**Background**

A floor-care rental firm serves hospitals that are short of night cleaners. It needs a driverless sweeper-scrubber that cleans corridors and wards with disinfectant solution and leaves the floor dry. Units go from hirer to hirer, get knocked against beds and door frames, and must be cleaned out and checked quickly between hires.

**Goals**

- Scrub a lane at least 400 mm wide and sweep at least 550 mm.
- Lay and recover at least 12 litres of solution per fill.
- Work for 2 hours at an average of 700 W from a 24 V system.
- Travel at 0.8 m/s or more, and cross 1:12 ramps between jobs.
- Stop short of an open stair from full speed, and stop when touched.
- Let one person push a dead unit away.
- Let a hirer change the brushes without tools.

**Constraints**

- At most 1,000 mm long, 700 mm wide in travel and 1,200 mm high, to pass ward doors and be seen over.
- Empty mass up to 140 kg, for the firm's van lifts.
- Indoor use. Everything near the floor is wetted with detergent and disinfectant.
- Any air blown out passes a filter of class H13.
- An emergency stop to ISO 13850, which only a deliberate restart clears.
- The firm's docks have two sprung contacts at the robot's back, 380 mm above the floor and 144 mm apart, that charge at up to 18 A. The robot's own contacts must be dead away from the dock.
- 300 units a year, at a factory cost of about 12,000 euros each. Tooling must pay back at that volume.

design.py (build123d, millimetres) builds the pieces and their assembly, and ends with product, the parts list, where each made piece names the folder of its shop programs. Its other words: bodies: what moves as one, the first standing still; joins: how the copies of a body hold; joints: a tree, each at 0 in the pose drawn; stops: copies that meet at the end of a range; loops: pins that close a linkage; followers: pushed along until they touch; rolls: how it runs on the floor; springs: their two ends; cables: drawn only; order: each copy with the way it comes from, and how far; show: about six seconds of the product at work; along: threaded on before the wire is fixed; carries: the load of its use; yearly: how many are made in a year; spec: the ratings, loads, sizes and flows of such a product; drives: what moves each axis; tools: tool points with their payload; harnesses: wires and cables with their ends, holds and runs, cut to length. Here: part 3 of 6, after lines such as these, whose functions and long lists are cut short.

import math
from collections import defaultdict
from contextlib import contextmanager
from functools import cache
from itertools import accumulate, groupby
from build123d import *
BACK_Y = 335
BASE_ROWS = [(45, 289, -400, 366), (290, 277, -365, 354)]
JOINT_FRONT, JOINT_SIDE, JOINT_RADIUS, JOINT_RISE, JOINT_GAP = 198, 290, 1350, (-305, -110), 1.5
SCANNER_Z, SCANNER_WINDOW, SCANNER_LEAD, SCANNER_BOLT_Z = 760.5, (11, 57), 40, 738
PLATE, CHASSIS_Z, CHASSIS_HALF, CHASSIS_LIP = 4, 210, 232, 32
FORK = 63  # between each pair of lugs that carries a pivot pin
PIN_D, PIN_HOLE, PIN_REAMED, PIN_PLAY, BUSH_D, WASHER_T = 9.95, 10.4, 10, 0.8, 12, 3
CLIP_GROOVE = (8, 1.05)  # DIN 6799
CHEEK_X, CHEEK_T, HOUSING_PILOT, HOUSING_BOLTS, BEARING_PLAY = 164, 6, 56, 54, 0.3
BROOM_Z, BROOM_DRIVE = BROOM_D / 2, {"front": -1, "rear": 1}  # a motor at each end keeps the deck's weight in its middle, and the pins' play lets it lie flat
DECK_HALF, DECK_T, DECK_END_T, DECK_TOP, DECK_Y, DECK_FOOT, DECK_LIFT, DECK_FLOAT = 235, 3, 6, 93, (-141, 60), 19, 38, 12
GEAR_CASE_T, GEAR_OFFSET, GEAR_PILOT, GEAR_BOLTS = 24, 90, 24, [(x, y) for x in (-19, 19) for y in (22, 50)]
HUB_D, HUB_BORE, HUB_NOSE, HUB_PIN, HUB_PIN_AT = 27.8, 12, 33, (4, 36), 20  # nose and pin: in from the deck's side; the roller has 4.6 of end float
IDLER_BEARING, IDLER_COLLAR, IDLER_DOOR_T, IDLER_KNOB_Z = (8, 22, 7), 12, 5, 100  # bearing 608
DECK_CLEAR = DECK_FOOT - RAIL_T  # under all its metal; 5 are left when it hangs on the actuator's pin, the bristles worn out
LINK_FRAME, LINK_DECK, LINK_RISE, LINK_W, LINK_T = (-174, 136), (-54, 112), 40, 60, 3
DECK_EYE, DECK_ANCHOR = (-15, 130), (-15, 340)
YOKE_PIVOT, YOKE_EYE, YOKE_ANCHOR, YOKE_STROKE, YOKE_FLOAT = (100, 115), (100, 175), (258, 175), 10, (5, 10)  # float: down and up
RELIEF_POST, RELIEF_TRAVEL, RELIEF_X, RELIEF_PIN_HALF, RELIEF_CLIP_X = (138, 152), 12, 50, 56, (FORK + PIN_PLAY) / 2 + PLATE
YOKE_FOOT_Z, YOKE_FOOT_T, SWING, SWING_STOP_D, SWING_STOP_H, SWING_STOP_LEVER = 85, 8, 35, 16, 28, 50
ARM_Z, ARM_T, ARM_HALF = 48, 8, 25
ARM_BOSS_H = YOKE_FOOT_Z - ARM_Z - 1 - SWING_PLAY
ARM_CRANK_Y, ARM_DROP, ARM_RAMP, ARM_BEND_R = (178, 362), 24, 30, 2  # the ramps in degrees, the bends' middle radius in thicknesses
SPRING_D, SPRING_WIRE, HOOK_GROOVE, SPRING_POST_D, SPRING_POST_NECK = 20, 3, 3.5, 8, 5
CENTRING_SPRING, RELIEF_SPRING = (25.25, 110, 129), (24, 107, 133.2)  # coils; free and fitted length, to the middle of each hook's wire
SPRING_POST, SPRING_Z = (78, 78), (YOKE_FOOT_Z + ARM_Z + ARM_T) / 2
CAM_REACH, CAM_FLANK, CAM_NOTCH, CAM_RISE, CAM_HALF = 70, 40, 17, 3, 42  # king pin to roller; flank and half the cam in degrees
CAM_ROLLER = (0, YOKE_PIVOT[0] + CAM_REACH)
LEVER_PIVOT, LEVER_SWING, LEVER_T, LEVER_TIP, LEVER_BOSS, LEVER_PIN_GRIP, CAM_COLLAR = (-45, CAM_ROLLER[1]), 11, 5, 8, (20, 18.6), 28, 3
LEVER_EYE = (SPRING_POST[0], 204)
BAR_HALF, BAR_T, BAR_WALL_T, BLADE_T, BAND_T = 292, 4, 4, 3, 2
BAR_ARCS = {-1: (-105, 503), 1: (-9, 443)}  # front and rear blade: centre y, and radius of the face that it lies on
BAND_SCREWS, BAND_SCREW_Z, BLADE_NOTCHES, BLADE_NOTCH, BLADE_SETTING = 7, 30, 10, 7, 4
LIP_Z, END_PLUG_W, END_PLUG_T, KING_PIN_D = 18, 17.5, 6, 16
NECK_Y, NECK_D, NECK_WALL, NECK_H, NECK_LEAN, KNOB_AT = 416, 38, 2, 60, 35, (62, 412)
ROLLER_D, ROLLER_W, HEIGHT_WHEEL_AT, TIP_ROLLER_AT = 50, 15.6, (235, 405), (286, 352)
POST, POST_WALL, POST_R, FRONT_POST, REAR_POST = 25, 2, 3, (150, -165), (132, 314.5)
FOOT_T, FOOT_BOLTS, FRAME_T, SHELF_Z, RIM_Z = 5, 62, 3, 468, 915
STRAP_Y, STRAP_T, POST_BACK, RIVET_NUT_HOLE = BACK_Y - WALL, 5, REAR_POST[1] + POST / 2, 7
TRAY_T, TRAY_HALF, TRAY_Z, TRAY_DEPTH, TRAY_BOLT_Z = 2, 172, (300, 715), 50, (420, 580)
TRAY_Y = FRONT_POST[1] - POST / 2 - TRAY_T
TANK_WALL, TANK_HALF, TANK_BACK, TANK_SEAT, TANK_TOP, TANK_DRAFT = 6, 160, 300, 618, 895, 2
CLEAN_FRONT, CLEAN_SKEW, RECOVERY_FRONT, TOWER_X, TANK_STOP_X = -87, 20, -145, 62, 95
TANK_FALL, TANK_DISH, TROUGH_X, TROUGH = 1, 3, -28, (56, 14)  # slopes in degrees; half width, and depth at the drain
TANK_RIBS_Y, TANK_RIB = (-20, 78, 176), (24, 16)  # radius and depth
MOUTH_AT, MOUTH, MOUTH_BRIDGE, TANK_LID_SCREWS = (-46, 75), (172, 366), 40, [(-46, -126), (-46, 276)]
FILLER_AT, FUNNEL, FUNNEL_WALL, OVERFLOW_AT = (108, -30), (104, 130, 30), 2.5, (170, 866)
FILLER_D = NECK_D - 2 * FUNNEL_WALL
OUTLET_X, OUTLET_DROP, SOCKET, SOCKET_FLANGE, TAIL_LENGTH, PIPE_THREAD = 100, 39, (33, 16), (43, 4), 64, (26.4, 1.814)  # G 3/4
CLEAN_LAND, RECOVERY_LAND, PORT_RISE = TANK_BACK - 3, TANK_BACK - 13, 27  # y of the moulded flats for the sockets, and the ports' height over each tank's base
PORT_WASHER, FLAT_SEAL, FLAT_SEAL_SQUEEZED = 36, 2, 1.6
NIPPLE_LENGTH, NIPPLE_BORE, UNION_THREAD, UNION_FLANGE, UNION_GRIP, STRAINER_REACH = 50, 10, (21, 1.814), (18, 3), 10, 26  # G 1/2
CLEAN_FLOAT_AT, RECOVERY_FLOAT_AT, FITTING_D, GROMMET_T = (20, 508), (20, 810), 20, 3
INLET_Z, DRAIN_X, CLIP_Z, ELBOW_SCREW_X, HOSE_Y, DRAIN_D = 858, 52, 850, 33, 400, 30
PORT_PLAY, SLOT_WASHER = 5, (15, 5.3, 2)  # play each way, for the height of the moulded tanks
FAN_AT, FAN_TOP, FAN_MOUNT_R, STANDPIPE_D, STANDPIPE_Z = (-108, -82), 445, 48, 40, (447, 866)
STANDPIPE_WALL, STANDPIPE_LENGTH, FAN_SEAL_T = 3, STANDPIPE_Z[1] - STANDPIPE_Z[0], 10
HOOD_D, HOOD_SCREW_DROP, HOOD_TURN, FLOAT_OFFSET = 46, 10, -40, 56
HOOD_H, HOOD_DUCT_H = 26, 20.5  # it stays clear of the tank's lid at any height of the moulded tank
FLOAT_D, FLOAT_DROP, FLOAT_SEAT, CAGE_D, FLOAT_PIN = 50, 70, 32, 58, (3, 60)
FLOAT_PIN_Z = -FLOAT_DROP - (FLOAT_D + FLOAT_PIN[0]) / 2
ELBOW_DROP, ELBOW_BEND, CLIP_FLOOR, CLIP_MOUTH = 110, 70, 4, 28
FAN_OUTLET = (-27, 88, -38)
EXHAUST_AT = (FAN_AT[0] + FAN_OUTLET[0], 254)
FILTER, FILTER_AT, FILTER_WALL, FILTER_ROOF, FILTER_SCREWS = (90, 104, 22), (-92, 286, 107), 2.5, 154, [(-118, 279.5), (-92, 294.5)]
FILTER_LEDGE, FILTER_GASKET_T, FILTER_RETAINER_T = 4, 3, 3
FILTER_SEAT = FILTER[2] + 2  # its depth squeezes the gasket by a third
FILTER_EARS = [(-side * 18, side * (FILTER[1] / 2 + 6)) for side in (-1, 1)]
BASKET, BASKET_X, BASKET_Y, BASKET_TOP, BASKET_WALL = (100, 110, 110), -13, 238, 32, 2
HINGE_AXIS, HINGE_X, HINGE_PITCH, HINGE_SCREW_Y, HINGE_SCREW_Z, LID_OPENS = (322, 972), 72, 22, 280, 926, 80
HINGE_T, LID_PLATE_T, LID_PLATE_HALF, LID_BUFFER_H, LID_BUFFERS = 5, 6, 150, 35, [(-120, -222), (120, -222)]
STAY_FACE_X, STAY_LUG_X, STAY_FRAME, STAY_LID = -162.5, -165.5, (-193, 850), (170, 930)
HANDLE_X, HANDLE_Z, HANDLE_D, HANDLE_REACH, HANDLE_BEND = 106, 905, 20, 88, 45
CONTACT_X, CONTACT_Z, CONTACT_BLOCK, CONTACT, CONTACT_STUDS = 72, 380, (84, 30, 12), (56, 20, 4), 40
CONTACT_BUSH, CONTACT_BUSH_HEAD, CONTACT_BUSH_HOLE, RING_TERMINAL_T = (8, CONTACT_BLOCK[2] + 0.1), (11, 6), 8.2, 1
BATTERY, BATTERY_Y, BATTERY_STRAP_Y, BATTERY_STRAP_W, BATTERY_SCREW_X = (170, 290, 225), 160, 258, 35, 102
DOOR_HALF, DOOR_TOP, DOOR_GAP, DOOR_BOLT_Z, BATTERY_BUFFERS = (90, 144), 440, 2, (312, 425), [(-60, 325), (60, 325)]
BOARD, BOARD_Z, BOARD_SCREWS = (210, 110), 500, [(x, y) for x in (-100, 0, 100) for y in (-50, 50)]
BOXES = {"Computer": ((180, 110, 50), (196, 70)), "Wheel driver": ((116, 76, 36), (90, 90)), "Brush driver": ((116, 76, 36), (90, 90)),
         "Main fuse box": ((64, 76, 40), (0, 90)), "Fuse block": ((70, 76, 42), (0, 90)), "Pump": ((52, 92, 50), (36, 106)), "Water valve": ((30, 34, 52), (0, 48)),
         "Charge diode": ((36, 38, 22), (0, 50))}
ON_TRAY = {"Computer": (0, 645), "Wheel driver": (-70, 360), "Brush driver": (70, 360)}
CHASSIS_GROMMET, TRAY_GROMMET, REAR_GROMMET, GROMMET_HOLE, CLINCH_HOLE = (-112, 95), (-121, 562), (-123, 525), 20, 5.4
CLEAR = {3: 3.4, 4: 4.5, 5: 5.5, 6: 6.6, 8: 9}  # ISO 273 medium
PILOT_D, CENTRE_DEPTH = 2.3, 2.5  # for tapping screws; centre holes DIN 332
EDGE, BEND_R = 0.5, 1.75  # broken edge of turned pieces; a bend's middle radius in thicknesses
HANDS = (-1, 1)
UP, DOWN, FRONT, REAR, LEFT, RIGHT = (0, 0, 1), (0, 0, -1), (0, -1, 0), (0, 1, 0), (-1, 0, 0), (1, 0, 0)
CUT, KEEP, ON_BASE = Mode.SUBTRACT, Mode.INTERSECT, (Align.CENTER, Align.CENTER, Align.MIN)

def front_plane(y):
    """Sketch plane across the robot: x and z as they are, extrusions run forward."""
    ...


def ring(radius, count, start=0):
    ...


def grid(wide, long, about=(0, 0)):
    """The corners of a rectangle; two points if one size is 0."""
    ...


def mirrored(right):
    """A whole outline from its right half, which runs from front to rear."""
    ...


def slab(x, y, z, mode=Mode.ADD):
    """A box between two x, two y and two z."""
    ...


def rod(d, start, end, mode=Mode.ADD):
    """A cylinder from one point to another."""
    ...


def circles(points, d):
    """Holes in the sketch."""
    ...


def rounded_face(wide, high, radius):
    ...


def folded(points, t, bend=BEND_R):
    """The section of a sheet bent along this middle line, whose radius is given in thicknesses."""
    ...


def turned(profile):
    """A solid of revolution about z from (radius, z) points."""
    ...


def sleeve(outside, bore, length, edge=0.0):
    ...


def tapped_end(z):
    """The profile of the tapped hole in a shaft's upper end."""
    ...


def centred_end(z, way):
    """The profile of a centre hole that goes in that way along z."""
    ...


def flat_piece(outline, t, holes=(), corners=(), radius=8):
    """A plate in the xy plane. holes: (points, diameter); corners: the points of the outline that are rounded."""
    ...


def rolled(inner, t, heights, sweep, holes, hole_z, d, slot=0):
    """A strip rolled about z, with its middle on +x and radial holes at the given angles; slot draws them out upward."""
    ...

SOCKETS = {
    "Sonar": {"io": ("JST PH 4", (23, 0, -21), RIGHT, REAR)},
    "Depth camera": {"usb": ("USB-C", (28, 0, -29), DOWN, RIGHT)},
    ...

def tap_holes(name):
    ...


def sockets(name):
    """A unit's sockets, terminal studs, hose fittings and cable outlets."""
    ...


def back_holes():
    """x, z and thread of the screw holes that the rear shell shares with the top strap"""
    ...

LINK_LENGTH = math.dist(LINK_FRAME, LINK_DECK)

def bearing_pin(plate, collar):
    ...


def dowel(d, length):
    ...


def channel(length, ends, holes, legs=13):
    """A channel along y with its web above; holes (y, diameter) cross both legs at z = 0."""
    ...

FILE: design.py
def make_lift_link():
    return channel(LINK_LENGTH, (13, 13), [(0, BUSH_D), (LINK_LENGTH, BUSH_D)])


def make_yoke():
    """The actuator's pin lifts at the front of its slot. Run right in it leaves the bar on its wheels, free to sink 25 and to rise 50."""
    length = YOKE_EYE[1] - YOKE_PIVOT[1]
    with BuildPart() as yoke:
        add(channel(length, (YOKE_PIVOT[1] - YOKE_FOOT_Z - YOKE_FOOT_T, 14), [(0, BUSH_D)], sum(YOKE_FLOAT) + 12))
        with BuildSketch(Plane.YZ), Locations((length, -sum(YOKE_FLOAT) / 2)):
            SlotCenterToCenter(sum(YOKE_FLOAT), PIN_HOLE, rotation=90)
        extrude(amount=LINK_W, both=True, mode=CUT)
    return yoke.part


def pin_profile(grip):
    """A headed pin with a groove for a DIN 6799 clip; z = 0 under the head."""
    r, groove, root, wide = PIN_D / 2, grip + PIN_PLAY, CLIP_GROOVE[0] / 2, CLIP_GROOVE[1]
    return [(0, -3), (7, -3), (7, 0), (r, 0), (r, groove), (root, groove), (root, groove + wide), (r, groove + wide), (r, groove + 3.6), (r - 1, groove + 4.6)]


def pin(grip):
    profile = pin_profile(grip)
    return turned(profile + centred_end(profile[-1][1], -1))


def make_pivot_pin():
    return pin(FORK + 2 * PLATE)


def make_yoke_pin():
    return pin(LINK_W)


def make_eye_spacer():
    return sleeve(24, PIN_HOLE, 21)


def make_yoke_spacer():
    return sleeve(20, PIN_HOLE, 16.5)


def make_flanged_bush():
    return turned([(5, -4), (BUSH_D / 2 + 0.02, -4), (BUSH_D / 2 + 0.02, 0), (9, 0), (9, 1), (5, 1)])


def actuator(stroke):
    """Lead-screw actuator: origin in its fixed eye, z toward the rod, the motor on +y."""
    with BuildPart() as case:
        with BuildSketch(Plane.XY.offset(14)), Locations((0, 19)):
            RectangleRounded(40, 76, 10)
        extrude(amount=36)
        rod(30, (0, 0, 50), (0, 0, 105 + stroke))
        rod(36, (0, 37, 50), (0, 37, 98))
        rod(20, (-10, 0, 0), (10, 0, 0))
        slab((-10, 10), (-10, 10), (0, 14))
        rod(10, (-11, 0, 0), (11, 0, 0), CUT)
        rod(20.1, (0, 0, 100), (0, 0, 200), CUT)
        rod(25.1, (0, 0, 80), (0, 0, 95 + stroke), CUT)
    return case.part


def actuator_rod(length):
    """Origin in its eye, z toward the case."""
    with BuildPart() as part:
        rod(20, (0, 0, 12), (0, 0, length))
        rod(25, (0, 0, length - 15), (0, 0, length))
        rod(19, (-10, 0, 0), (10, 0, 0))
        slab((-7, 7), (-7, 7), (0, 13))
        rod(10, (-11, 0, 0), (11, 0, 0), CUT)
    return part.part


def make_deck_actuator():
    with BuildPart() as case:
        add(actuator(DECK_LIFT + DECK_FLOAT))
        sockets("Deck actuator")
    return case.part


def make_deck_actuator_rod():
    return actuator_rod(math.dist(DECK_EYE, DECK_ANCHOR) - 80 - DECK_LIFT)


def make_squeegee_actuator():
    with BuildPart() as case:
        add(actuator(YOKE_STROKE + YOKE_FLOAT[0]))
        sockets("Squeegee actuator")
    return case.part


def make_squeegee_actuator_rod():
    return actuator_rod(math.dist(YOKE_EYE, YOKE_ANCHOR) - 80 - YOKE_FLOAT[0])


def make_brush_gearmotor():
    """A flat gear case outside the deck's end, whose motor reaches back over the hood. Origin on its mounting face; y is up."""
    with BuildPart() as motor:
        with BuildSketch() as case:
            Polygon(*mirrored([(23, DECK_CLEAR - BROOM_Z), (32, GEAR_OFFSET - 30), (32, GEAR_OFFSET + 32)]), align=None)
            fillet(case.vertices(), 14)
            circles(GEAR_BOLTS, CLEAR[5])
        extrude(amount=GEAR_CASE_T, dir=DOWN)
        with BuildSketch(), Locations((0, GEAR_OFFSET)):
            RectangleRounded(57, 57, 12)
        extrude(amount=115)
        rod(GEAR_PILOT, (0, 0, 0), (0, 0, 4))
        add(turned([(0, -20.1), (10.05, -20.1), (10.05, -7.9), (6.05, -7.9), (6.05, 4), (0, 4)]), mode=CUT)
        sockets("Brush gearmotor")
    return motor.part


def make_brush_gearmotor_shaft():
    r, end = HUB_BORE / 2 - 0.015, HUB_NOSE - 2
    with BuildPart() as shaft:
        add(turned([(0, -20), (10, -20), (10, -8), (r, -8), (r, end - EDGE), (r - EDGE, end), (0, end)]))
        rod(HUB_PIN[0], (0, -HUB_D, HUB_PIN_AT), (0, HUB_D, HUB_PIN_AT), CUT)
    return shaft.part


def make_feed_elbow():
    with BuildPart() as fitting:
        add(turned([(0, -8), (5, -8), (5, 0), (7, 0), (7, 19), (0, 19)]))
        sockets("Feed elbow")
        rod(4, (0, 0, -8), (0, 0, 14), CUT)
        rod(3.8, SOCKETS["Feed elbow"]["in"][1], (0, 0, 12), CUT)
    return fitting.part


# ================================================================ squeegee


def swing_stop_points():
    """Where the cam's edge meets a post at each end of the arm's swing."""
    right = Vector(SWING_STOP_D / 2, SWING_STOP_LEVER).rotate(Axis.Z, -SWING - CAM_HALF)
    return grid(2 * right.X, 0, (0, YOKE_PIVOT[0] + right.Y))


def make_swing_stop():
    with BuildPart() as post:
        Cylinder(SWING_STOP_D / 2, SWING_STOP_H, align=ON_BASE)
    return post.part


def make_yoke_foot():
    (stop_x, stop_y), (post_x, post_y), (x, y) = swing_stop_points()[1], SPRING_POST, LEVER_PIVOT
    outline = [(-LINK_W / 2 - 4, post_y - 8), (post_x + 8, post_y - 8), (post_x + 8, post_y + 8), (stop_x + 10, stop_y + 12), (x + 14, y + 14), (x - 14, y + 14), (-stop_x - 12, stop_y - 8)]
    return flat_piece(outline, YOKE_FOOT_T, [([(0, YOKE_PIVOT[0])], KING_PIN_D), ([LEVER_PIVOT], PIN_REAMED)], range(7), 4)


def make_centring_cam():
    """Welded on the trailing arm. Origin on the king pin."""
    flank = math.radians(CAM_FLANK)
    apex = Vector(0, CAM_REACH - IDLER_BEARING[1] / 2 / math.cos(flank))
    shoulder = apex + Vector(1, math.tan(flank)) * (CAM_NOTCH / 2)
    start = shoulder.get_angle(apex)
    middle, end, root = (Vector(0, r).rotate(Axis.Z, -a) for r, a in ((shoulder.length + CAM_RISE / 2, (start + CAM_HALF) / 2), (shoulder.length + CAM_RISE, CAM_HALF), (30, CAM_HALF)))
    with BuildPart() as cam:
        with BuildSketch() as outline:
            with BuildLine():
                Line(apex, shoulder)
                ThreePointArc(shoulder, middle, end)
                Polyline(end, root, (0, root.Y))
                mirror(about=Plane.YZ)
            make_face()
            fillet([outline.vertices().sort_by_distance(p)[0] for p in (apex, shoulder, (-shoulder.X, shoulder.Y))], 3)
        extrude(amount=ARM_T, dir=UP)
    return cam.part


def make_centring_lever():
    """It presses its roller on the cam with 2.7 times the spring's pull."""
    (x, y), (eye_x, eye_y) = LEVER_PIVOT, LEVER_EYE
    outline = [(x - 16, y - 16), (10, y - 16), (eye_x - 12, eye_y - LEVER_TIP), (eye_x + LEVER_TIP, eye_y - LEVER_TIP), (eye_x + LEVER_TIP, eye_y + LEVER_TIP), (x - 16, y + 16)]
    holes = [([LEVER_PIVOT], LEVER_BOSS[0] + 0.2), ([CAM_ROLLER], IDLER_BEARING[0] + 0.1), ([LEVER_EYE], 6)]
    return flat_piece(outline, LEVER_T, holes, range(6), 6)


def make_lever_boss():
    return sleeve(LEVER_BOSS[0], BUSH_D, LEVER_BOSS[1], EDGE)


def make_lever_pin():
    return pin(LEVER_PIN_GRIP)


def make_cam_roller_pin():
    return bearing_pin(LEVER_T, CAM_COLLAR)


def relief_pin_profile():
    r = PIN_D / 2
    return [(r, -RELIEF_PIN_HALF), (r, RELIEF_PIN_HALF - 1), (r - 1, RELIEF_PIN_HALF)]


def relief_pin_grooves():
    """Lower edge and width of the grooves for the two clips and the two springs' hooks."""
    return sorted((hand * middle - wide / 2, wide) for middle, wide in ((RELIEF_CLIP_X + CLIP_GROOVE[1] / 2, CLIP_GROOVE[1]), (RELIEF_X, HOOK_GROOVE)) for hand in HANDS)


def make_relief_pin():
    with BuildPart() as part:
        add(turned([(0, -RELIEF_PIN_HALF), *relief_pin_profile(), *centred_end(RELIEF_PIN_HALF, -1)]))
        for z, wide in relief_pin_grooves():
            add(Pos(0, 0, z) * sleeve(BUSH_D, CLIP_GROOVE[0], wide), mode=CUT)
    return part.part


def king_pin_profile():
    """From the top of the yoke's foot, which it passes through and is welded to, down to the washer under the arm."""
    r, length = KING_PIN_D / 2 - 0.02, YOKE_FOOT_Z + YOKE_FOOT_T - ARM_Z + 1
    return [(0, 0), (r, 0), (r, length - EDGE), (r - EDGE, length)]


def make_king_pin():
    profile = king_pin_profile()
    return turned(profile + tapped_end(profile[-1][1]))


def make_arm_boss():
    return sleeve(30, 18, ARM_BOSS_H, EDGE)


def make_swing_bush():
    return turned([(8.02, -11), (9.02, -11), (9.02, 0), (12, 0), (12, 1), (8.02, 1)])


def make_trailing_arm():
    """Cranked, so that it swings under the wheels' gearboxes when raised too. The bar slides out of its open notches once the knobs are slackened."""
    (x, y), (front, rear) = KNOB_AT, ARM_CRANK_Y
    high, low, run = ARM_T / 2, ARM_T / 2 - ARM_DROP, ARM_DROP / math.tan(math.radians(ARM_RAMP))
    line = [(YOKE_PIVOT[0] - ARM_HALF, high), (front, high), (front + run, low), (rear - run, low), (rear, high), (y + 14, high)]
    with BuildPart() as arm:
        extrude(Plane.YZ * folded(line, ARM_T, ARM_BEND_R), BAR_HALF, both=True)
        with BuildSketch() as outline:
            Polygon(*mirrored([(ARM_HALF, YOKE_PIVOT[0] - ARM_HALF), (ARM_HALF, rear + 12), (x + 20, y - 12), (x + 20, y + 14)]), align=None)
            fillet(outline.vertices(), 10)
            circles([(0, YOKE_PIVOT[0])], 30.2)
            for at, w in (((-x, y + 20), CLEAR[8]), ((x, y + 20), CLEAR[8]), ((0, NECK_Y + 20), NECK_D + 12)):
                with Locations(at):
                    SlotCenterToCenter(40, w, rotation=90, mode=CUT)
        extrude(amount=ARM_DROP + ARM_T, both=True, mode=KEEP)
    return arm.part


def spring_post_profile():
    r, low, high = SPRING_POST_D / 2, YOKE_FOOT_Z - SPRING_Z - HOOK_GROOVE / 2, YOKE_FOOT_Z - SPRING_Z + HOOK_GROOVE / 2
    return [(0, 0), (r, 0), (r, low), (SPRING_POST_NECK / 2, low), (SPRING_POST_NECK / 2, high), (r, high), (r, high + 2.5), (r - EDGE, high + 3), (0, high + 3)]


def make_spring_post():
    return turned(spring_post_profile())


def hooked_spring(sizes):
    """An odd quarter of a coil crosses its hooks."""
    (coils, _, length), bore, r = sizes, SPRING_D - 2 * SPRING_WIRE, (SPRING_D - SPRING_WIRE) / 2
    with BuildPart() as coil:
        add(Pos(0, 0, bore) * sleeve(SPRING_D, bore, length - 2 * bore))
        with Locations(Pos(0, 0, r), Pos(0, 0, length - r) * Rot(0, 0, 360 * (coils % 1))):
            Torus(r, SPRING_WIRE / 2, rotation=(90, 0, 0))
        Cylinder(SPRING_D, length, align=ON_BASE, mode=KEEP)
    return coil.part


def make_centring_spring():
    return hooked_spring(CENTRING_SPRING)


def make_relief_spring():
    return hooked_spring(RELIEF_SPRING)


def bar_sweep(side):
    return 2 * math.degrees(math.asin(BAR_HALF / BAR_ARCS[side][1]))


def band_angles(side):
    return [(bar_sweep(side) - 4) * (k / (BAND_SCREWS - 1) - 0.5) for k in range(BAND_SCREWS)]


def bar_strip(side, start, t, heights, d, slot=0):
    """One layer of the front or rear lip, start from the face that the blade lies on."""
    radius = BAR_ARCS[side][1]
    return rolled(min(radius + side * start, radius + side * (start + t)), t, heights, bar_sweep(side), band_angles(side), BAND_SCREW_Z, d, slot)


def make_squeegee_plate():
    def edge(side):
        centre, radius = BAR_ARCS[side][0], BAR_ARCS[side][1] + side * 5
        tip = centre + math.sqrt(radius**2 - (BAR_HALF + 6) ** 2)
        return (-BAR_HALF - 6, tip), (0, centre + radius), (BAR_HALF + 6, tip)

    with BuildPart() as plate:
        with BuildSketch():
            with BuildLine():
                for side in HANDS:
                    ThreePointArc(*edge(side))
                for k in (0, 2):
                    Line(edge(-1)[k], edge(1)[k])
            make_face()
            for hand in HANDS:
                with Locations((hand * (HEIGHT_WHEEL_AT[0] - 13), HEIGHT_WHEEL_AT[1] - 10)):
                    RectangleRounded(26, 54, 4)
                with Locations((hand * (TIP_ROLLER_AT[0] - 2), TIP_ROLLER_AT[1] - 8)):
                    RectangleRounded(26, 42, 10)
            with Locations((0, NECK_Y)):
                SlotOverall(NECK_D - 2 * NECK_WALL, 27, mode=CUT)
            circles(grid(2 * TIP_ROLLER_AT[0], 0, (0, TIP_ROLLER_AT[1])), 6)
        extrude(amount=BAR_T, dir=UP)
    return plate.part


def make_front_lip():
    return bar_strip(-1, -BAR_WALL_T, BAR_WALL_T, (LIP_Z, ARM_Z - BAR_T), 4)


def make_rear_lip():
    return bar_strip(1, -BAR_WALL_T, BAR_WALL_T, (LIP_Z, ARM_Z - BAR_T), 4)


def blade(side):
    return bar_strip(side, 0, BLADE_T, (0, ARM_Z - BAR_T - 3), CLEAR[4], BLADE_SETTING)


def make_front_blade():
    """Its notches let the water into the suction channel."""
    with BuildPart() as notched:
        add(blade(-1))
        with PolarLocations(BAR_ARCS[-1][1], BLADE_NOTCHES, -28, 56, endpoint=True):
            Box(12, BLADE_NOTCH, 2 * BLADE_NOTCH, mode=CUT)
    return notched.part


def make_rear_blade():
    return blade(1)


def make_end_plug():
    """Squeezed between the lips and between the blades, it closes the suction channel's end."""
    half = END_PLUG_W / 2
    return flat_piece(mirrored([(half, 0), (half, LIP_Z), (half - BAR_WALL_T, LIP_Z), (half - BAR_WALL_T, ARM_Z - BAR_T)]), END_PLUG_T)


def end_plug_place(hand):
    centre, radius = BAR_ARCS[1]
    angle = bar_sweep(1) / 2 - math.degrees(END_PLUG_T / 2 / radius)
    return Pos(0, centre) * Rot(0, 0, -hand * angle) * Plane((-END_PLUG_T / 2, radius - END_PLUG_W / 2 + 0.4, 0), REAR, RIGHT).location


def make_front_band():
    return bar_strip(-1, BLADE_T, BAND_T, (BAND_SCREW_Z - 10, BAND_SCREW_Z + 10), CLEAR[4])


def make_rear_band():
    return bar_strip(1, BLADE_T, BAND_T, (BAND_SCREW_Z - 10, BAND_SCREW_Z + 10), CLEAR[4])


def make_suction_neck():
    """It leans back, so that the hose clears the base at full swing."""
    with BuildPart() as neck:
        add(Pos(0, 0, -NECK_D) * sleeve(NECK_D, NECK_D - 2 * NECK_WALL, NECK_H + NECK_D))
        split(bisect_by=Plane.XY.rotated((0, -NECK_LEAN, 0)))
    return neck.part


def make_wheel_lug():
    top = ARM_Z - BAR_T - ROLLER_D / 2
    return flat_piece([(-12, -12), (12, -12), (12, top), (-12, top)], ARM_T, [([(0, 0)], 6)], (0, 1))


def make_roller():
    return sleeve(ROLLER_D, 8.1, ROLLER_W, EDGE)


def make_weld_stud():
    return turned([(0, 0), (4, 0), (4, 24.4), (3.4, 25), (0, 25)])


def make_star_knob():
    with BuildPart() as knob:
        add(turned([(0, 0), (10, 0), (9, 14), (20, 17), (20, 26), (17, 28), (0, 28)]))
        with PolarLocations(23, 6):
            Hole(7)
        tap_holes("Star knob")
    return knob.part


# ================================================================ upright frame

POST_LENGTH = RIM_Z - CHASSIS_Z - FOOT_T


def post_hole_heights(side):
    """For the rivet nuts of the tray and scanner in front, and of the battery door behind."""
    return [z - CHASSIS_Z - FOOT_T for z in (DOOR_BOLT_Z if side > 0 else (*TRAY_BOLT_Z, SCANNER_BOLT_Z))]


def frame_post(side):
    with BuildPart() as post:
        with BuildSketch():
            RectangleRounded(POST, POST, POST_R)
            RectangleRounded(POST - 2 * POST_WALL, POST - 2 * POST_WALL, POST_R - POST_WALL, mode=CUT)
        extrude(amount=POST_LENGTH)
        for z in post_hole_heights(side):
            rod(RIVET_NUT_HOLE, (0, 0, z), (0, side * POST, z), CUT)
    return post.part


def make_rear_post():
    return frame_post(1)


def make_front_post():
    return frame_post(-1)


def make_post_foot():
    return flat_piece(mirrored([(44, -16), (44, 16)]), FOOT_T, [(grid(FOOT_BOLTS, 0), CLEAR[8]), ([(0, 0)], 8)], range(4), 5)


def fan_mount_points():
    return [(FAN_AT[0] + x, FAN_AT[1] + y) for x, y in ring(FAN_MOUNT_R, 3)]

def make_tank_shelf():
    x, z, front = TANK_HALF + 3, SHELF_Z - FRAME_T / 2, FRONT_POST[1] + POST / 2
    with BuildPart() as shelf:
        extrude(front_plane(front) * folded([(-x, z + 40), (-x, z), (x, z), (x, z + 40)], FRAME_T), REAR_POST[1] - POST / 2 - front, dir=REAR)
        with BuildSketch(Plane.XY.offset(z)):
            for points, d in (([FAN_AT], STANDPIPE_D + 6), (fan_mount_points(), CLEAR[4])):
                with Locations(*points):
                    Circle(d / 2)
        extrude(amount=FRAME_T, both=True, mode=CUT)
    return shelf.part


def make_outrigger():
    return flat_piece(mirrored([(214, -32), (214, 32)]), FRAME_T, corners=range(4), radius=3)


def make_tank_stop():
    return flat_piece([(-50, 0), (50, 0), (50, 24), (-50, 24)], FRAME_T, corners=(2, 3), radius=5)


def make_top_rim():
    with BuildPart() as rim:
        with BuildSketch() as outline:
            Polygon(*mirrored([(55, -284), (184, -205), (197, -130), (197, 190), (185, 280), (146, POST_BACK)]), align=None)
            Polygon(*mirrored([(182, -149), (182, 195), (163, 240), (163, 292), (153, TANK_BACK + 2)]), align=None, mode=CUT)
            with Locations((RECOVERY_FLOAT_AT[0], RECOVERY_FRONT)):
                Rectangle(40, 50, mode=CUT)
            Polygon(*mirrored([(50, -250), (125, -205), (125, -185)]), align=None, mode=CUT)
            fillet(outline.vertices(), 5)
            circles(LID_BUFFERS, CLEAR[5])
        extrude(amount=FRAME_T)
    return rim.part


def make_top_strap():
    """Behind the rear shell it takes the handle, the hinges, the elbow and the hose clips; drawn in front view."""
    holes = [([(x, z)], d) for x, z, d in back_holes()] + [(grid(2 * HANDLE_X, 0, (0, HANDLE_Z)), CLEAR[8])]
    return flat_piece(mirrored([(REAR_POST[0], INLET_Z - 32), (REAR_POST[0], HINGE_SCREW_Z + 9)]), STRAP_T, [*holes, ([(0, INLET_Z)], NECK_D + 2 * PORT_PLAY)], range(4), 4)


def make_battery_door():
    """Steps out with the base. It carries the charging contacts, and its buffers press the battery against the actuator's posts."""
    y, step_y, step_z = POST_BACK + PLATE / 2, BASE_ROWS[1][3] + PLATE / 2, JOINT_SIDE - PLATE / 2
    low = JOINT_SIDE + 2 * PLATE
    with BuildPart() as door:
        extrude(Plane.YZ * folded([(y, DOOR_TOP), (y, step_z), (step_y, step_z), (step_y, CHASSIS_Z)], PLATE), DOOR_HALF[0], both=True)
        extrude(front_plane(y) * Pos(0, (low + DOOR_TOP) / 2) * rounded_face(2 * DOOR_HALF[1], DOOR_TOP - low, 10), PLATE / 2, both=True)
        with BuildSketch(front_plane(y)):
            for hand in HANDS:
                with Locations((hand * CONTACT_X, CONTACT_Z)):
                    RectangleRounded(CONTACT[0] + 0.6, CONTACT[1] + 0.6, 3)
                    with GridLocations(CONTACT_BLOCK[0] - 12, 0, 2, 1):
                        Circle(2)
                with Locations(*[(hand * REAR_POST[0], z) for z in DOOR_BOLT_Z]):
                    Circle(CLEAR[5] / 2)
            with Locations(*BATTERY_BUFFERS):
                Circle(CLEAR[6] / 2)
        extrude(amount=PLATE, both=True, mode=CUT)
    return door.part


def make_battery_buffer():
    with BuildPart() as buffer:
        Cylinder(10, 23, align=ON_BASE)
        tap_holes("Battery buffer")
    return buffer.part


def make_stay_lug():
    reach = FRONT_POST[1] - POST / 2 - STAY_FRAME[0]
    return flat_piece([(-11, -14), (reach, -14), (reach, 14), (-11, 14)], CHEEK_T, [([(0, 0)], 6)], (0, 3))


def tray_nut_points():
    return [p for name, at in ON_TRAY.items() for p in grid(*BOXES[name][1], at)]


def make_electronics_tray():
    x, y = TRAY_HALF - TRAY_T / 2, TRAY_Y + TRAY_T / 2
    with BuildPart() as tray:
        extrude(Plane.XY.offset(TRAY_Z[0]) * folded([(-x, y - TRAY_DEPTH), (-x, y), (x, y), (x, y - TRAY_DEPTH)], TRAY_T), TRAY_Z[1] - TRAY_Z[0], dir=UP)
        with BuildSketch(front_plane(y)):
            bolts = [(hand * FRONT_POST[0], z) for hand in HANDS for z in TRAY_BOLT_Z]
            for points, d in ((bolts, CLEAR[5]), (tray_nut_points(), CLINCH_HOLE), ([TRAY_GROMMET, REAR_GROMMET], GROMMET_HOLE), ([(x, BOARD_Z + z) for x, z in BOARD_SCREWS], CLEAR[3])):
                with Locations(*points):
                    Circle(d / 2)
        extrude(amount=TRAY_T, both=True, mode=CUT)
    return tray.part


def battery_strap_line():
    x = (BATTERY[0] + TRAY_T) / 2 + 1
    return mirrored([(BATTERY_SCREW_X + 10, TRAY_T / 2), (x, TRAY_T / 2), (x, BATTERY[2] + 1 + TRAY_T / 2)])


def make_battery_strap():
    """A hoop that the battery slides through."""
    with BuildPart() as strap:
        extrude(Plane.XZ * folded(battery_strap_line(), TRAY_T), BATTERY_STRAP_W / 2, both=True)
        with Locations(*grid(2 * BATTERY_SCREW_X, 0)):
            Hole(CLEAR[4] / 2)
    return strap.part


def handle_line():
    return mirrored([(HANDLE_X, 0), (HANDLE_X, HANDLE_REACH)])


def make_handle():
    """Its ends pass through the rear shell and bear on the top strap; the origin lies between them."""
    with BuildPart() as handle:
        with BuildLine():
            FilletPolyline(*handle_line(), radius=HANDLE_BEND)
        with BuildSketch(Plane((-HANDLE_X, 0, 0), z_dir=REAR)):
            Circle(HANDLE_D / 2)
        sweep()
        for hand in HANDS:
            add(Pos(hand * HANDLE_X, 0) * Rot(90, 0, 0) * turned([(0, 0), *tapped_end(0)]), mode=CUT)
    return handle.part


def contact_block_holes():
    return [(grid(CONTACT_STUDS, 0), CONTACT_BUSH_HOLE), (grid(CONTACT_BLOCK[0] - 12, 0), CLEAR[4])]


def make_contact_block():
    """Insulates the contact, whose bushes pass through a window of the steel door."""
    w, h, t = CONTACT_BLOCK
    return flat_piece(mirrored([(w / 2, -h / 2), (w / 2, h / 2)]), t, contact_block_holes())


def contact_bush_profile():
    (d, length), (head, high) = CONTACT_BUSH, CONTACT_BUSH_HEAD
    return [(head / 2, -high), (head / 2, 0), (d / 2, 0), (d / 2, length - 0.3), (d / 2 - 0.3, length)]


def make_contact_bush():
    """It carries the current from the contact to the ring terminal. Its shank is longer than the block is thick, so the screw clamps metal only."""
    profile, bore = contact_bush_profile(), CLEAR[4] / 2
    return turned([(bore, profile[0][1]), *profile, (bore, profile[-1][1])])


def make_charging_contact():
    with BuildPart() as contact:
        extrude(rounded_face(*CONTACT[:2], 3), CONTACT[2])
        with Locations((0, 0, CONTACT[2])), Locations(*grid(CONTACT_STUDS, 0)):
            CounterSinkHole(CLEAR[4] / 2, 4.5, counter_sink_angle=90)
    return contact.part


# ================================================================ tanks, air and water

LEAN = math.tan(math.radians(TANK_DRAFT))
TANK_R, TANK_END_R = 16, 12


def tank_body(profile, wall, land, inset):
    """Between two drafted end walls; profile gives the section across the robot at each y. land: y and top of the upright flat at the rear wall's foot."""
    with BuildPart(mode=Mode.PRIVATE) as body:
        for y in (RECOVERY_FRONT - 30, TANK_BACK + 30):
            with BuildSketch(front_plane(y)) as section:
                Polygon(*profile(y), align=None)
                fillet(section.vertices(), TANK_R)
                if inset:
                    offset(amount=-inset)
        loft(ruled=True)
        for side in HANDS:
            split(bisect_by=wall(side).offset(-inset), keep=Keep.BOTTOM)
        fillet([e for k in (0, -1) for e in body.faces().sort_by(Axis.Y)[k].edges()], TANK_END_R - inset)
        y, top = land[0] - inset, land[1] + inset * math.tan(math.pi / 12)
        with BuildSketch(Plane.YZ):
            Polygon((y, 0), (y + 30, 0), (y + 30, top + 30 / math.tan(math.pi / 6)), (y, top), align=None)
        extrude(amount=2 * TANK_HALF, both=True, mode=CUT)
    return body.part


def seat_height(x, y):
    """Where one tank sits on the other: it falls to the trough, and with it to the rear."""
    return TANK_SEAT + (abs(x - TROUGH_X) - TROUGH[0]) * math.tan(math.radians(TANK_DISH)) + (TANK_BACK - y) * math.tan(math.radians(TANK_FALL))


def trough(y, play=0):
    """From left to right. It drains the recovery tank and locates it, and the tank stands on its level floor while it is trimmed."""
    rim, low = TROUGH[0], TANK_SEAT - TROUGH[1]
    high = seat_height(TROUGH_X + rim, y)
    floor = rim - (high - low)
    return [(TROUGH_X + x, z) for x, z in ((play - rim, high), (play - floor, low + play), (floor - play, low + play), (rim - play, high))]


def seat_corner(y, x, z, lean):
    """Where a side wall through x and z meets the seat."""
    foot = x
    for _ in range(3):
        foot = x + lean * (seat_height(foot, y) - z)
    return foot, seat_height(foot, y)


def clean_wall(side):
    """z points out. The front wall runs askew, past the standpipe."""
    out = Vector(0, side, LEAN).rotate(Axis.Z, -CLEAN_SKEW * (side < 0))
    return Plane((0, TANK_BACK if side > 0 else CLEAN_FRONT, SHELF_Z), z_dir=out)


def recovery_wall(side):
    return Plane((0, TANK_BACK if side > 0 else RECOVERY_FRONT, TANK_TOP), z_dir=(0, side, -LEAN))


@cache
def clean_body(inset=0.0):
    """An L in section: the seat for the recovery tank, and the filler tower beside it."""

    def profile(y):
        tower = [(TANK_HALF - LEAN * (TANK_TOP - SHELF_Z), TANK_TOP), (TOWER_X + LEAN * (TANK_TOP - TANK_SEAT), TANK_TOP), seat_corner(y, TOWER_X, TANK_SEAT, LEAN)]
        return [(-TANK_HALF, SHELF_Z), (TANK_HALF, SHELF_Z), *tower, *trough(y)[::-1], seat_corner(y, -TANK_HALF, SHELF_Z, LEAN)]

    return tank_body(profile, clean_wall, (CLEAN_LAND, TANK_SEAT), inset)


@cache
def recovery_body(inset=0.0):
    """Three flutes stiffen each long wall against the vacuum."""
    sides = {-1: -TANK_HALF, 1: TOWER_X - 3 + LEAN * (TANK_TOP - TANK_SEAT)}
    radius, deep = TANK_RIB

    def profile(y):
        return [seat_corner(y, sides[-1], TANK_TOP, -LEAN), *trough(y, 1), seat_corner(y, sides[1], TANK_TOP, LEAN), (sides[1], TANK_TOP), (sides[-1], TANK_TOP)]

    with BuildPart() as flute:
        Cylinder(radius + inset, TANK_TOP - SHELF_Z, align=ON_BASE)
        Sphere(radius + inset)
    with BuildPart() as body:
        add(tank_body(profile, recovery_wall, (RECOVERY_LAND, tank_ports()[1][1] + PORT_RISE), inset))
        with Locations(*[Plane((x + hand * (radius - deep - 45 * LEAN), y, TANK_TOP - 45), (hand, 0, -LEAN), (-hand * LEAN, 0, -1)) for hand, x in sides.items() for y in TANK_RIBS_Y]):
            add(flute.part, mode=CUT)
        fillet(body.edges(Select.NEW), TANK_END_R - 4 - inset)
    return body.part


def tank_ports():
    """x, z and outside diameter of the clean drain, the dirty drain, the suction inlet and the strainer. The sockets lie as low as their flanges find a flat."""
    return [(DRAIN_X, SHELF_Z + PORT_RISE, DRAIN_D), (-DRAIN_X, TANK_SEAT - TROUGH[1] + 1 + PORT_RISE, DRAIN_D), (0, INLET_Z, NECK_D), (OUTLET_X, SHELF_Z + PORT_RISE, FITTING_D)]


def wall_plane(wall, side, x, z):
    """On a tank's end wall, z pointing out."""
    plane = wall(side)
    return Plane(plane.intersect(Axis((x, 0, z), REAR)), z_dir=plane.z_dir)


def port_points():
    """Where each port meets its tank: the sockets on the lands, the inlet on the wall."""
    inlet = wall_plane(recovery_wall, 1, 0, INLET_Z).origin.Y
    return [(x, y, z) for y, (x, z, _) in zip((CLEAN_LAND, RECOVERY_LAND, inlet, CLEAN_LAND), tank_ports())]


def float_planes():
    return [wall_plane(clean_wall, -1, *CLEAN_FLOAT_AT), wall_plane(recovery_wall, -1, *RECOVERY_FLOAT_AT)]


def overflow_plane():
    y, z = OVERFLOW_AT
    return Plane((TANK_HALF - LEAN * (z - SHELF_Z), y, z), (LEAN, 0, -1), (1, 0, LEAN))


def fitting_hole(plane):
    return plane.origin, plane.z_dir, FITTING_D + 2 * GROMMET_T


def clean_tank_holes():
    """Mouth, way out and diameter."""
    ports = [(point, REAR, SOCKET[0]) for point in port_points()[::3]]
    return [((*FILLER_AT, TANK_TOP), UP, NECK_D + 2 * GROMMET_T), *ports, *map(fitting_hole, (overflow_plane(), float_planes()[0]))]


def recovery_tank_holes():
    ports = [(point, REAR, d) for point, d in zip(port_points()[1:], (SOCKET[0], NECK_D + 2 * GROMMET_T))]
    return [*ports, ((*FAN_AT, seat_height(*FAN_AT)), DOWN, STANDPIPE_D), fitting_hole(float_planes()[1]), *(((x, y, TANK_TOP), UP, 6) for x, y in TANK_LID_SCREWS)]


def tank_mouths():
    """The bridge between the two props the long walls."""
    long = (MOUTH[1] - MOUTH_BRIDGE) / 2
    return [Pos(x, y) * rounded_face(MOUTH[0], long, 14) for x, y in grid(0, long + MOUTH_BRIDGE, MOUTH_AT)]


def make_clean_tank():
    with BuildPart() as tank:
        add(clean_body())
        add(clean_body(TANK_WALL), mode=CUT)
        for at, out, d in clean_tank_holes():
            rod(d, Vector(at) + Vector(out) * 3, Vector(at) - Vector(out) * TANK_END_R, CUT)
    return tank.part


def make_recovery_tank():
    with BuildPart() as tank:
        add(recovery_body())
        add(recovery_body(TANK_WALL), mode=CUT)
        extrude([Pos(0, 0, TANK_TOP) * mouth for mouth in tank_mouths()], TANK_WALL + 2, both=True, mode=CUT)
        for at, out, d in recovery_tank_holes():
            rod(d, Vector(at) + Vector(out) * 3, Vector(at) - Vector(out) * TANK_END_R, CUT)
    return tank.part


TANK_GASKET_T, TANK_LID_T = 3, 6


def make_tank_gasket():
    with BuildPart() as gasket:
        with BuildSketch():
            with Locations(MOUTH_AT):
                RectangleRounded(MOUTH[0] + 20, MOUTH[1] + 50, 20)
            add(tank_mouths(), mode=CUT)
            circles(TANK_LID_SCREWS, 7)
        extrude(amount=TANK_GASKET_T)
    return gasket.part


def make_tank_lid():
    with BuildPart() as lid:
        with BuildSketch():
            with Locations(MOUTH_AT):
                RectangleRounded(MOUTH[0] + 24, MOUTH[1] + 58, 22)
            circles(TANK_LID_SCREWS, CLEAR[5])
        extrude(amount=TANK_LID_T)
    return lid.part


def make_thumb_screw():
    with BuildPart() as screw:
        add(turned([(0, -16), (2.5, -16), (2.5, 0), (5, 0), (5, 7), (10, 7), (10, 11.5), (0, 11.5)]))
        with Locations((0, 0, 9)), PolarLocations(10.5, 12):
            Cylinder(1.2, 6, mode=CUT)
    return screw.part


def make_flat_thumb_screw():
    """DIN 653: the raised trailing arm swings under its head."""
    with BuildPart() as screw:
        add(turned([(0, -16), (2.5, -16), (2.5, 0), (10, 0), (10, 4), (0, 4)]))
        with PolarLocations(10.5, 12):
            Cylinder(1.2, 4, align=ON_BASE, mode=CUT)
    return screw.part


def funnel_body(inset=0.0):
    """Origin on its grommet."""
    (wide, long, high), r = FUNNEL, NECK_D / 2 - inset
    with BuildPart(mode=Mode.PRIVATE) as body:
        for z, size in ((inset, (54, 54)), (12 + inset, (wide - 2, long - 2)), (high, (wide, long))):
            with BuildSketch(Plane.XY.offset(z)):
                RectangleRounded(size[0] - 2 * inset, size[1] - 2 * inset, 22 - inset)
        loft(ruled=True)
        add(turned([(0, -18), (r - 1, -18), (r - 0.2, -14), (r, inset), (0, inset)]))
    return body.part


def make_filler_funnel():
    """Catches the splashes and leads them into the tank."""
    with BuildPart() as funnel:
        add(funnel_body())
        add(funnel_body(FUNNEL_WALL), mode=CUT)
    return funnel.part


def make_overflow_elbow():
    """What is filled in too much runs to the floor by its hose. Origin on its grommet."""
    mouth = SOCKETS["Overflow elbow"]["out"][1]
    with BuildPart() as elbow:
        add(turned([(0, -13), (FITTING_D / 2, -13), (FITTING_D / 2, 0), (13, 0), (13, 3), (11, 3), (11, 27), (0, 27)]))
        rod(FITTING_D, (0, 0, mouth[2]), mouth)
        rod(14, (0, 0, -13), (0, 0, mouth[2] + 7), CUT)
        rod(12, (0, 0, mouth[2]), mouth, CUT)
        slab((8, mouth[0]), (-0.4, 0.4), (mouth[2] - 7, mouth[2] + 7))  # vane against swirl
    return elbow.part


def make_filler_cap():
    """Vented push-in cap."""
    r = FILLER_D / 2
    with BuildPart() as cap:
        add(turned([(1, 3), (r - 3, 3), (r - 3, -12), (r - 1, -12), (r, -9), (r, 0), (r + 3, 0), (r + 3, 6), (1, 6)]))
        slab((-14, 14), (3, 7), (6, 18))
    return cap.part


def make_standpipe():
    z = STANDPIPE_LENGTH - HOOD_SCREW_DROP
    with BuildPart() as pipe:
        add(sleeve(STANDPIPE_D, STANDPIPE_D - 2 * STANDPIPE_WALL, STANDPIPE_LENGTH))
        rod(PILOT_D, (0, 0, z), (STANDPIPE_D, 0, z), CUT)
    return pipe.part


def make_float_housing():
    """On top of the standpipe: the air comes in through an open cage, well above a ball that the rising water lifts onto its seat.
    It takes 175 Pa to lift the ball, and the cage loses under 20 Pa at 30 l/s."""
    with BuildPart() as housing:
        with BuildSketch(), Locations((0, FLOAT_OFFSET / 2)):
            SlotCenterToCenter(FLOAT_OFFSET, HOOD_D, rotation=90)
        extrude(amount=HOOD_H)
        rod(HOOD_D, (0, 0, -2 * HOOD_SCREW_DROP), (0, 0, 0))
        rod(CAGE_D, (0, FLOAT_OFFSET, FLOAT_PIN_Z - 5), (0, FLOAT_OFFSET, 3))
        with BuildSketch(Plane.XY.offset(3)), Locations((0, FLOAT_OFFSET / 2)):
            SlotCenterToCenter(FLOAT_OFFSET, 41, rotation=90)
        extrude(amount=HOOD_DUCT_H, mode=CUT)
        for y, bore, seat in ((0, STANDPIPE_D + 0.2, 34), (FLOAT_OFFSET, CAGE_D - 6, FLOAT_SEAT)):
            rod(bore, (0, y, FLOAT_PIN_Z - 5), (0, y, 0), CUT)
            rod(seat, (0, y, -1), (0, y, 4), CUT)
        with Locations((0, FLOAT_OFFSET, FLOAT_PIN_Z + 5)), PolarLocations(CAGE_D / 2, 4, 45):
            Box(24, 32, -FLOAT_PIN_Z - 7, align=ON_BASE, mode=CUT)
        rod(FLOAT_PIN[0] + 0.2, (-CAGE_D, FLOAT_OFFSET, FLOAT_PIN_Z), (CAGE_D, FLOAT_OFFSET, FLOAT_PIN_Z), CUT)
        rod(CLEAR[3], (0, 0, -HOOD_SCREW_DROP), (HOOD_D, 0, -HOOD_SCREW_DROP), CUT)
    return housing.part


def make_float_ball():
    with BuildPart() as ball:
        Sphere(FLOAT_D / 2)
    return ball.part


def make_float_pin():
    return dowel(*FLOAT_PIN)


def bent_tube(line, radius, outside, wall):
    """Its line starts toward the rear."""
    with BuildPart(mode=Mode.PRIVATE) as tube:
        with BuildLine():
            FilletPolyline(*line, radius=radius)
        with BuildSketch(Plane(line[0], RIGHT, FRONT)):
            Circle(outside / 2)
            Circle(outside / 2 - wall, mode=CUT)
        sweep()
    return tube.part


def elbow_line():
    return [(0, BASKET_Y - 14, 0), (0, NECK_Y, 0), (0, NECK_Y, -ELBOW_DROP)]


def make_inlet_elbow():
    return bent_tube(elbow_line(), ELBOW_BEND, NECK_D, NECK_WALL)


def make_elbow_flange():
    """Its slots let the elbow find the tank's grommet."""
    with BuildPart() as flange:
        with BuildSketch():
            RectangleRounded(2 * ELBOW_SCREW_X + 18, NECK_D + 4 * PORT_PLAY + 4, 14)
            circles([(0, 0)], NECK_D + 0.3)
            with Locations(*grid(2 * ELBOW_SCREW_X, 0)):
                SlotCenterToCenter(2 * PORT_PLAY, CLEAR[6], rotation=90, mode=CUT)
        extrude(amount=FRAME_T)
    return flange.part


def basket_body(inset=0.0):
    """Origin on the elbow's axis, at the basket's back."""
    wide, long, deep = BASKET
    with BuildPart(mode=Mode.PRIVATE) as body:
        with BuildSketch(Plane.XY.offset(BASKET_TOP)), Locations((BASKET_X, 1 - long / 2)):
            RectangleRounded(wide - 2 * inset, long - 2 * inset, 12 - inset)
        extrude(amount=inset - deep, taper=TANK_DRAFT)
        fillet(body.edges().group_by(Axis.Z)[0], 5 - inset)
    return body.part


def basket_hollow():
    """Its room, and the slots that drain its floor."""
    with BuildPart(mode=Mode.PRIVATE) as hollow:
        add(basket_body(BASKET_WALL))
        with BuildSketch(Plane.XY.offset(BASKET_TOP - BASKET[2])), Locations((BASKET_X, 1 - BASKET[1] / 2)), GridLocations(42, 8, 2, 11):
            SlotOverall(32, 3.5)
        extrude(amount=2 * BASKET_WALL)
    return hollow.part


def basket_port():
    return Solid.make_cylinder(NECK_D / 2 + 3, 50, Plane((0, -10, 0), z_dir=REAR))


def make_debris_basket():
    """Hangs by a grommet on the end of the inlet elbow."""
    with BuildPart() as basket:
        add(basket_body())
        add([basket_hollow(), basket_port()], mode=CUT)
    return basket.part


def drain_hose(z):
    """Parked upright with its stopper in."""
    rise = CLIP_Z + 22 - z
    with BuildPart() as hose:
        add(bent_tube([(0, BACK_Y - 10, 0), (0, HOSE_Y, 0), (0, HOSE_Y, rise)], 32, DRAIN_D, 2.5))
        rod(DRAIN_D + 5, (0, HOSE_Y, rise - 4), (0, HOSE_Y, rise + 12))
    return hose.part


def make_clean_drain_hose():
    return drain_hose(tank_ports()[0][1])


def make_dirty_drain_hose():
    return drain_hose(tank_ports()[1][1])


def grommet(hose):
    seat, bore = hose / 2 + GROMMET_T, hose / 2 - 0.5
    return turned([(bore, -8), (seat, -8), (seat, 1), (seat + 3, 1), (seat + 3, GROMMET_T), (bore, GROMMET_T)])


def make_fitting_grommet():
    return grommet(FITTING_D)


def make_tank_socket():
    """Its pilot runs in the drilled hole while its flange is spun and pressed onto the land."""
    r, bore, length, (flange, t) = SOCKET[0] / 2, PIPE_THREAD[0] / 2, SOCKET[1], SOCKET_FLANGE
    return turned([(bore, -length), (r - 1, -length), (r, 1 - length), (r, -t), (flange / 2, -t), (flange / 2, 0), (bore, 0)])


def make_port_washer():
    return sleeve(PORT_WASHER, PIPE_THREAD[0], FLAT_SEAL)


def make_union_washer():
    return sleeve(UNION_FLANGE[0], NIPPLE_BORE, FLAT_SEAL)


def tank_fitting(bore, pipe):
    """G 3/4, a collar that squeezes the washer by a fifth, a hexagon, and the pipe's profile from there. Origin under the collar."""
    thread, collar = PIPE_THREAD[0] / 2, PORT_WASHER / 2 + 1
    with BuildPart(mode=Mode.PRIVATE) as fitting:
        add(turned([(bore / 2, -14), (thread, -14), (thread, 0), (collar, 0), (collar, 3), (pipe[0][0], 3), *pipe, (bore / 2, pipe[-1][1])]))
        add(hexagon(30, 13, bore))
    return fitting.part


def make_feed_nipple():
    """Reaches out through the rear shell, and ends in the union's thread and flat seat."""
    r, start = UNION_THREAD[0] / 2, NIPPLE_LENGTH - UNION_GRIP - 4
    return tank_fitting(NIPPLE_BORE, [(FITTING_D / 2, start), (r, start), (r, NIPPLE_LENGTH)])


def make_union_nut():
    """Captive on the strainer's flange, on whose face its origin lies."""
    low, shoulder = -FLAT_SEAL_SQUEEZED - UNION_GRIP, UNION_FLANGE[1]
    with BuildPart() as nut:
        add(Pos(0, 0, low) * hexagon(25, shoulder + 3 - low, 14.4))
        rod(UNION_THREAD[0], (0, 0, low), (0, 0, shoulder), CUT)
    return nut.part


def make_drain_tail():
    """Reaches out through the rear shell, where its clamp can be seen and tightened."""
    r = DRAIN_D / 2 - 2.5
    return tank_fitting(20, [(r, TAIL_LENGTH - 7), (r + 0.7, TAIL_LENGTH - 7), (r - 0.5, TAIL_LENGTH)])


def make_hose_clamp():
    r = DRAIN_D / 2
    with BuildPart() as clamp:
        add(sleeve(DRAIN_D + 1, DRAIN_D - 0.6, 9))
        slab((-7, 7), (r, r + 9), (0, 9))
        add(Plane((7, r + 4.5, 4.5), z_dir=RIGHT) * hexagon(7, 6))
    return clamp.part


def make_inlet_grommet():
    return grommet(NECK_D)


def make_hose_clip():
    """Origin on the rear shell, y outward."""
    reach = HOSE_Y - BACK_Y
    with BuildPart() as clip:
        with BuildSketch():
            Rectangle(16, reach, align=(Align.CENTER, Align.MIN))
            with Locations((0, reach)):
                Circle(DRAIN_D / 2 + 2.5)
                Circle(DRAIN_D / 2, mode=CUT)
            Polygon(*mirrored([(CLIP_MOUTH / 2, reach), (CLIP_MOUTH / 2, reach + 8), (21, reach + 20)]), align=None, mode=CUT)
        extrude(amount=8, both=True)
        rod(CLEAR[5], (0, 0, 0), (0, reach, 0), CUT)
        rod(11, (0, CLIP_FLOOR, 0), (0, reach, 0), CUT)
    return clip.part


def make_suction_fan():
    """Two-stage bypass fan hanging inlet up, with a side outlet. Origin on its top."""
    with BuildPart() as fan:
        add(turned([(17, 0), (60, 0), (65, -5), (65, -62), (46, -72), (46, -132), (38, -140), (0, -140), (0, -56), (58, -56), (58, -16), (17, -16)]))
        x, _, z = FAN_OUTLET
        rod(NECK_D, (x, 0, z), FAN_OUTLET)
        rod(NECK_D - 5, (x, -5, z), FAN_OUTLET, CUT)
        slab((6, 34), (-46, -20), (-132, -94))
        tap_holes("Suction fan")
        sockets("Suction fan")
    return fan.part


def make_exhaust_hose():
    """Leads the damp air to the filter under the chassis, away from the electrics. It is stretched 3% onto both spigots."""
    x, y, z = Vector(*FAN_AT, FAN_TOP) + FAN_OUTLET
    return bent_tube([(x, y - 21, z), (*EXHAUST_AT, z), (*EXHAUST_AT, CHASSIS_Z)], 60, NECK_D + 4, 2.6)


def filter_outline(grow=0):
    return rounded_face(FILTER[0] + 2 * grow, FILTER[1] + 2 * grow, 6 + grow)


def filter_room(wall=0):
    """The filter's seat, and the room over its ledge."""
    with BuildPart(mode=Mode.PRIVATE) as room:
        for grow, high in ((0.4, FILTER_SEAT), (-FILTER_LEDGE, FILTER_ROOF - FILTER_WALL - FILTER_AT[2])):
            extrude(Pos(FILTER_AT) * filter_outline(grow + wall), high + wall, taper=0.7)
    return room.part


def filter_box_body():
    """The box, the pipe that rises from it through the chassis, two pillars, and the bosses for the retainer's screws."""
    (x, y, z), r, top = FILTER_AT, NECK_D / 2, CHASSIS_Z - PLATE
    with BuildPart(mode=Mode.PRIVATE) as body:
        add(filter_room(FILTER_WALL))
        add(Pos(EXHAUST_AT) * turned([(0, z), (r + 1.1, z), (r - 0.2, top + 25), (r - 1, top + 28), (0, top + 28)]))
        add(Pos(EXHAUST_AT) * turned([(0, z + FILTER_SEAT + 3), (r - 3.1, z + FILTER_SEAT + 3), (r - 2, top + 28), (0, top + 28)]), mode=CUT)
        for u, v in FILTER_EARS:
            add(Pos(x + u, y + v, z) * turned([(0, 0), (5.5, 0), (5.3, 18), (0, 18)]))
        for point in FILTER_SCREWS:
            add(Pos(point) * turned([(0, FILTER_ROOF), (4.2, FILTER_ROOF), (3.4, top), (PILOT_D / 2 + 0.1, top), (PILOT_D / 2 - 0.05, top - 11), (0, top - 11)]))
    return body.part
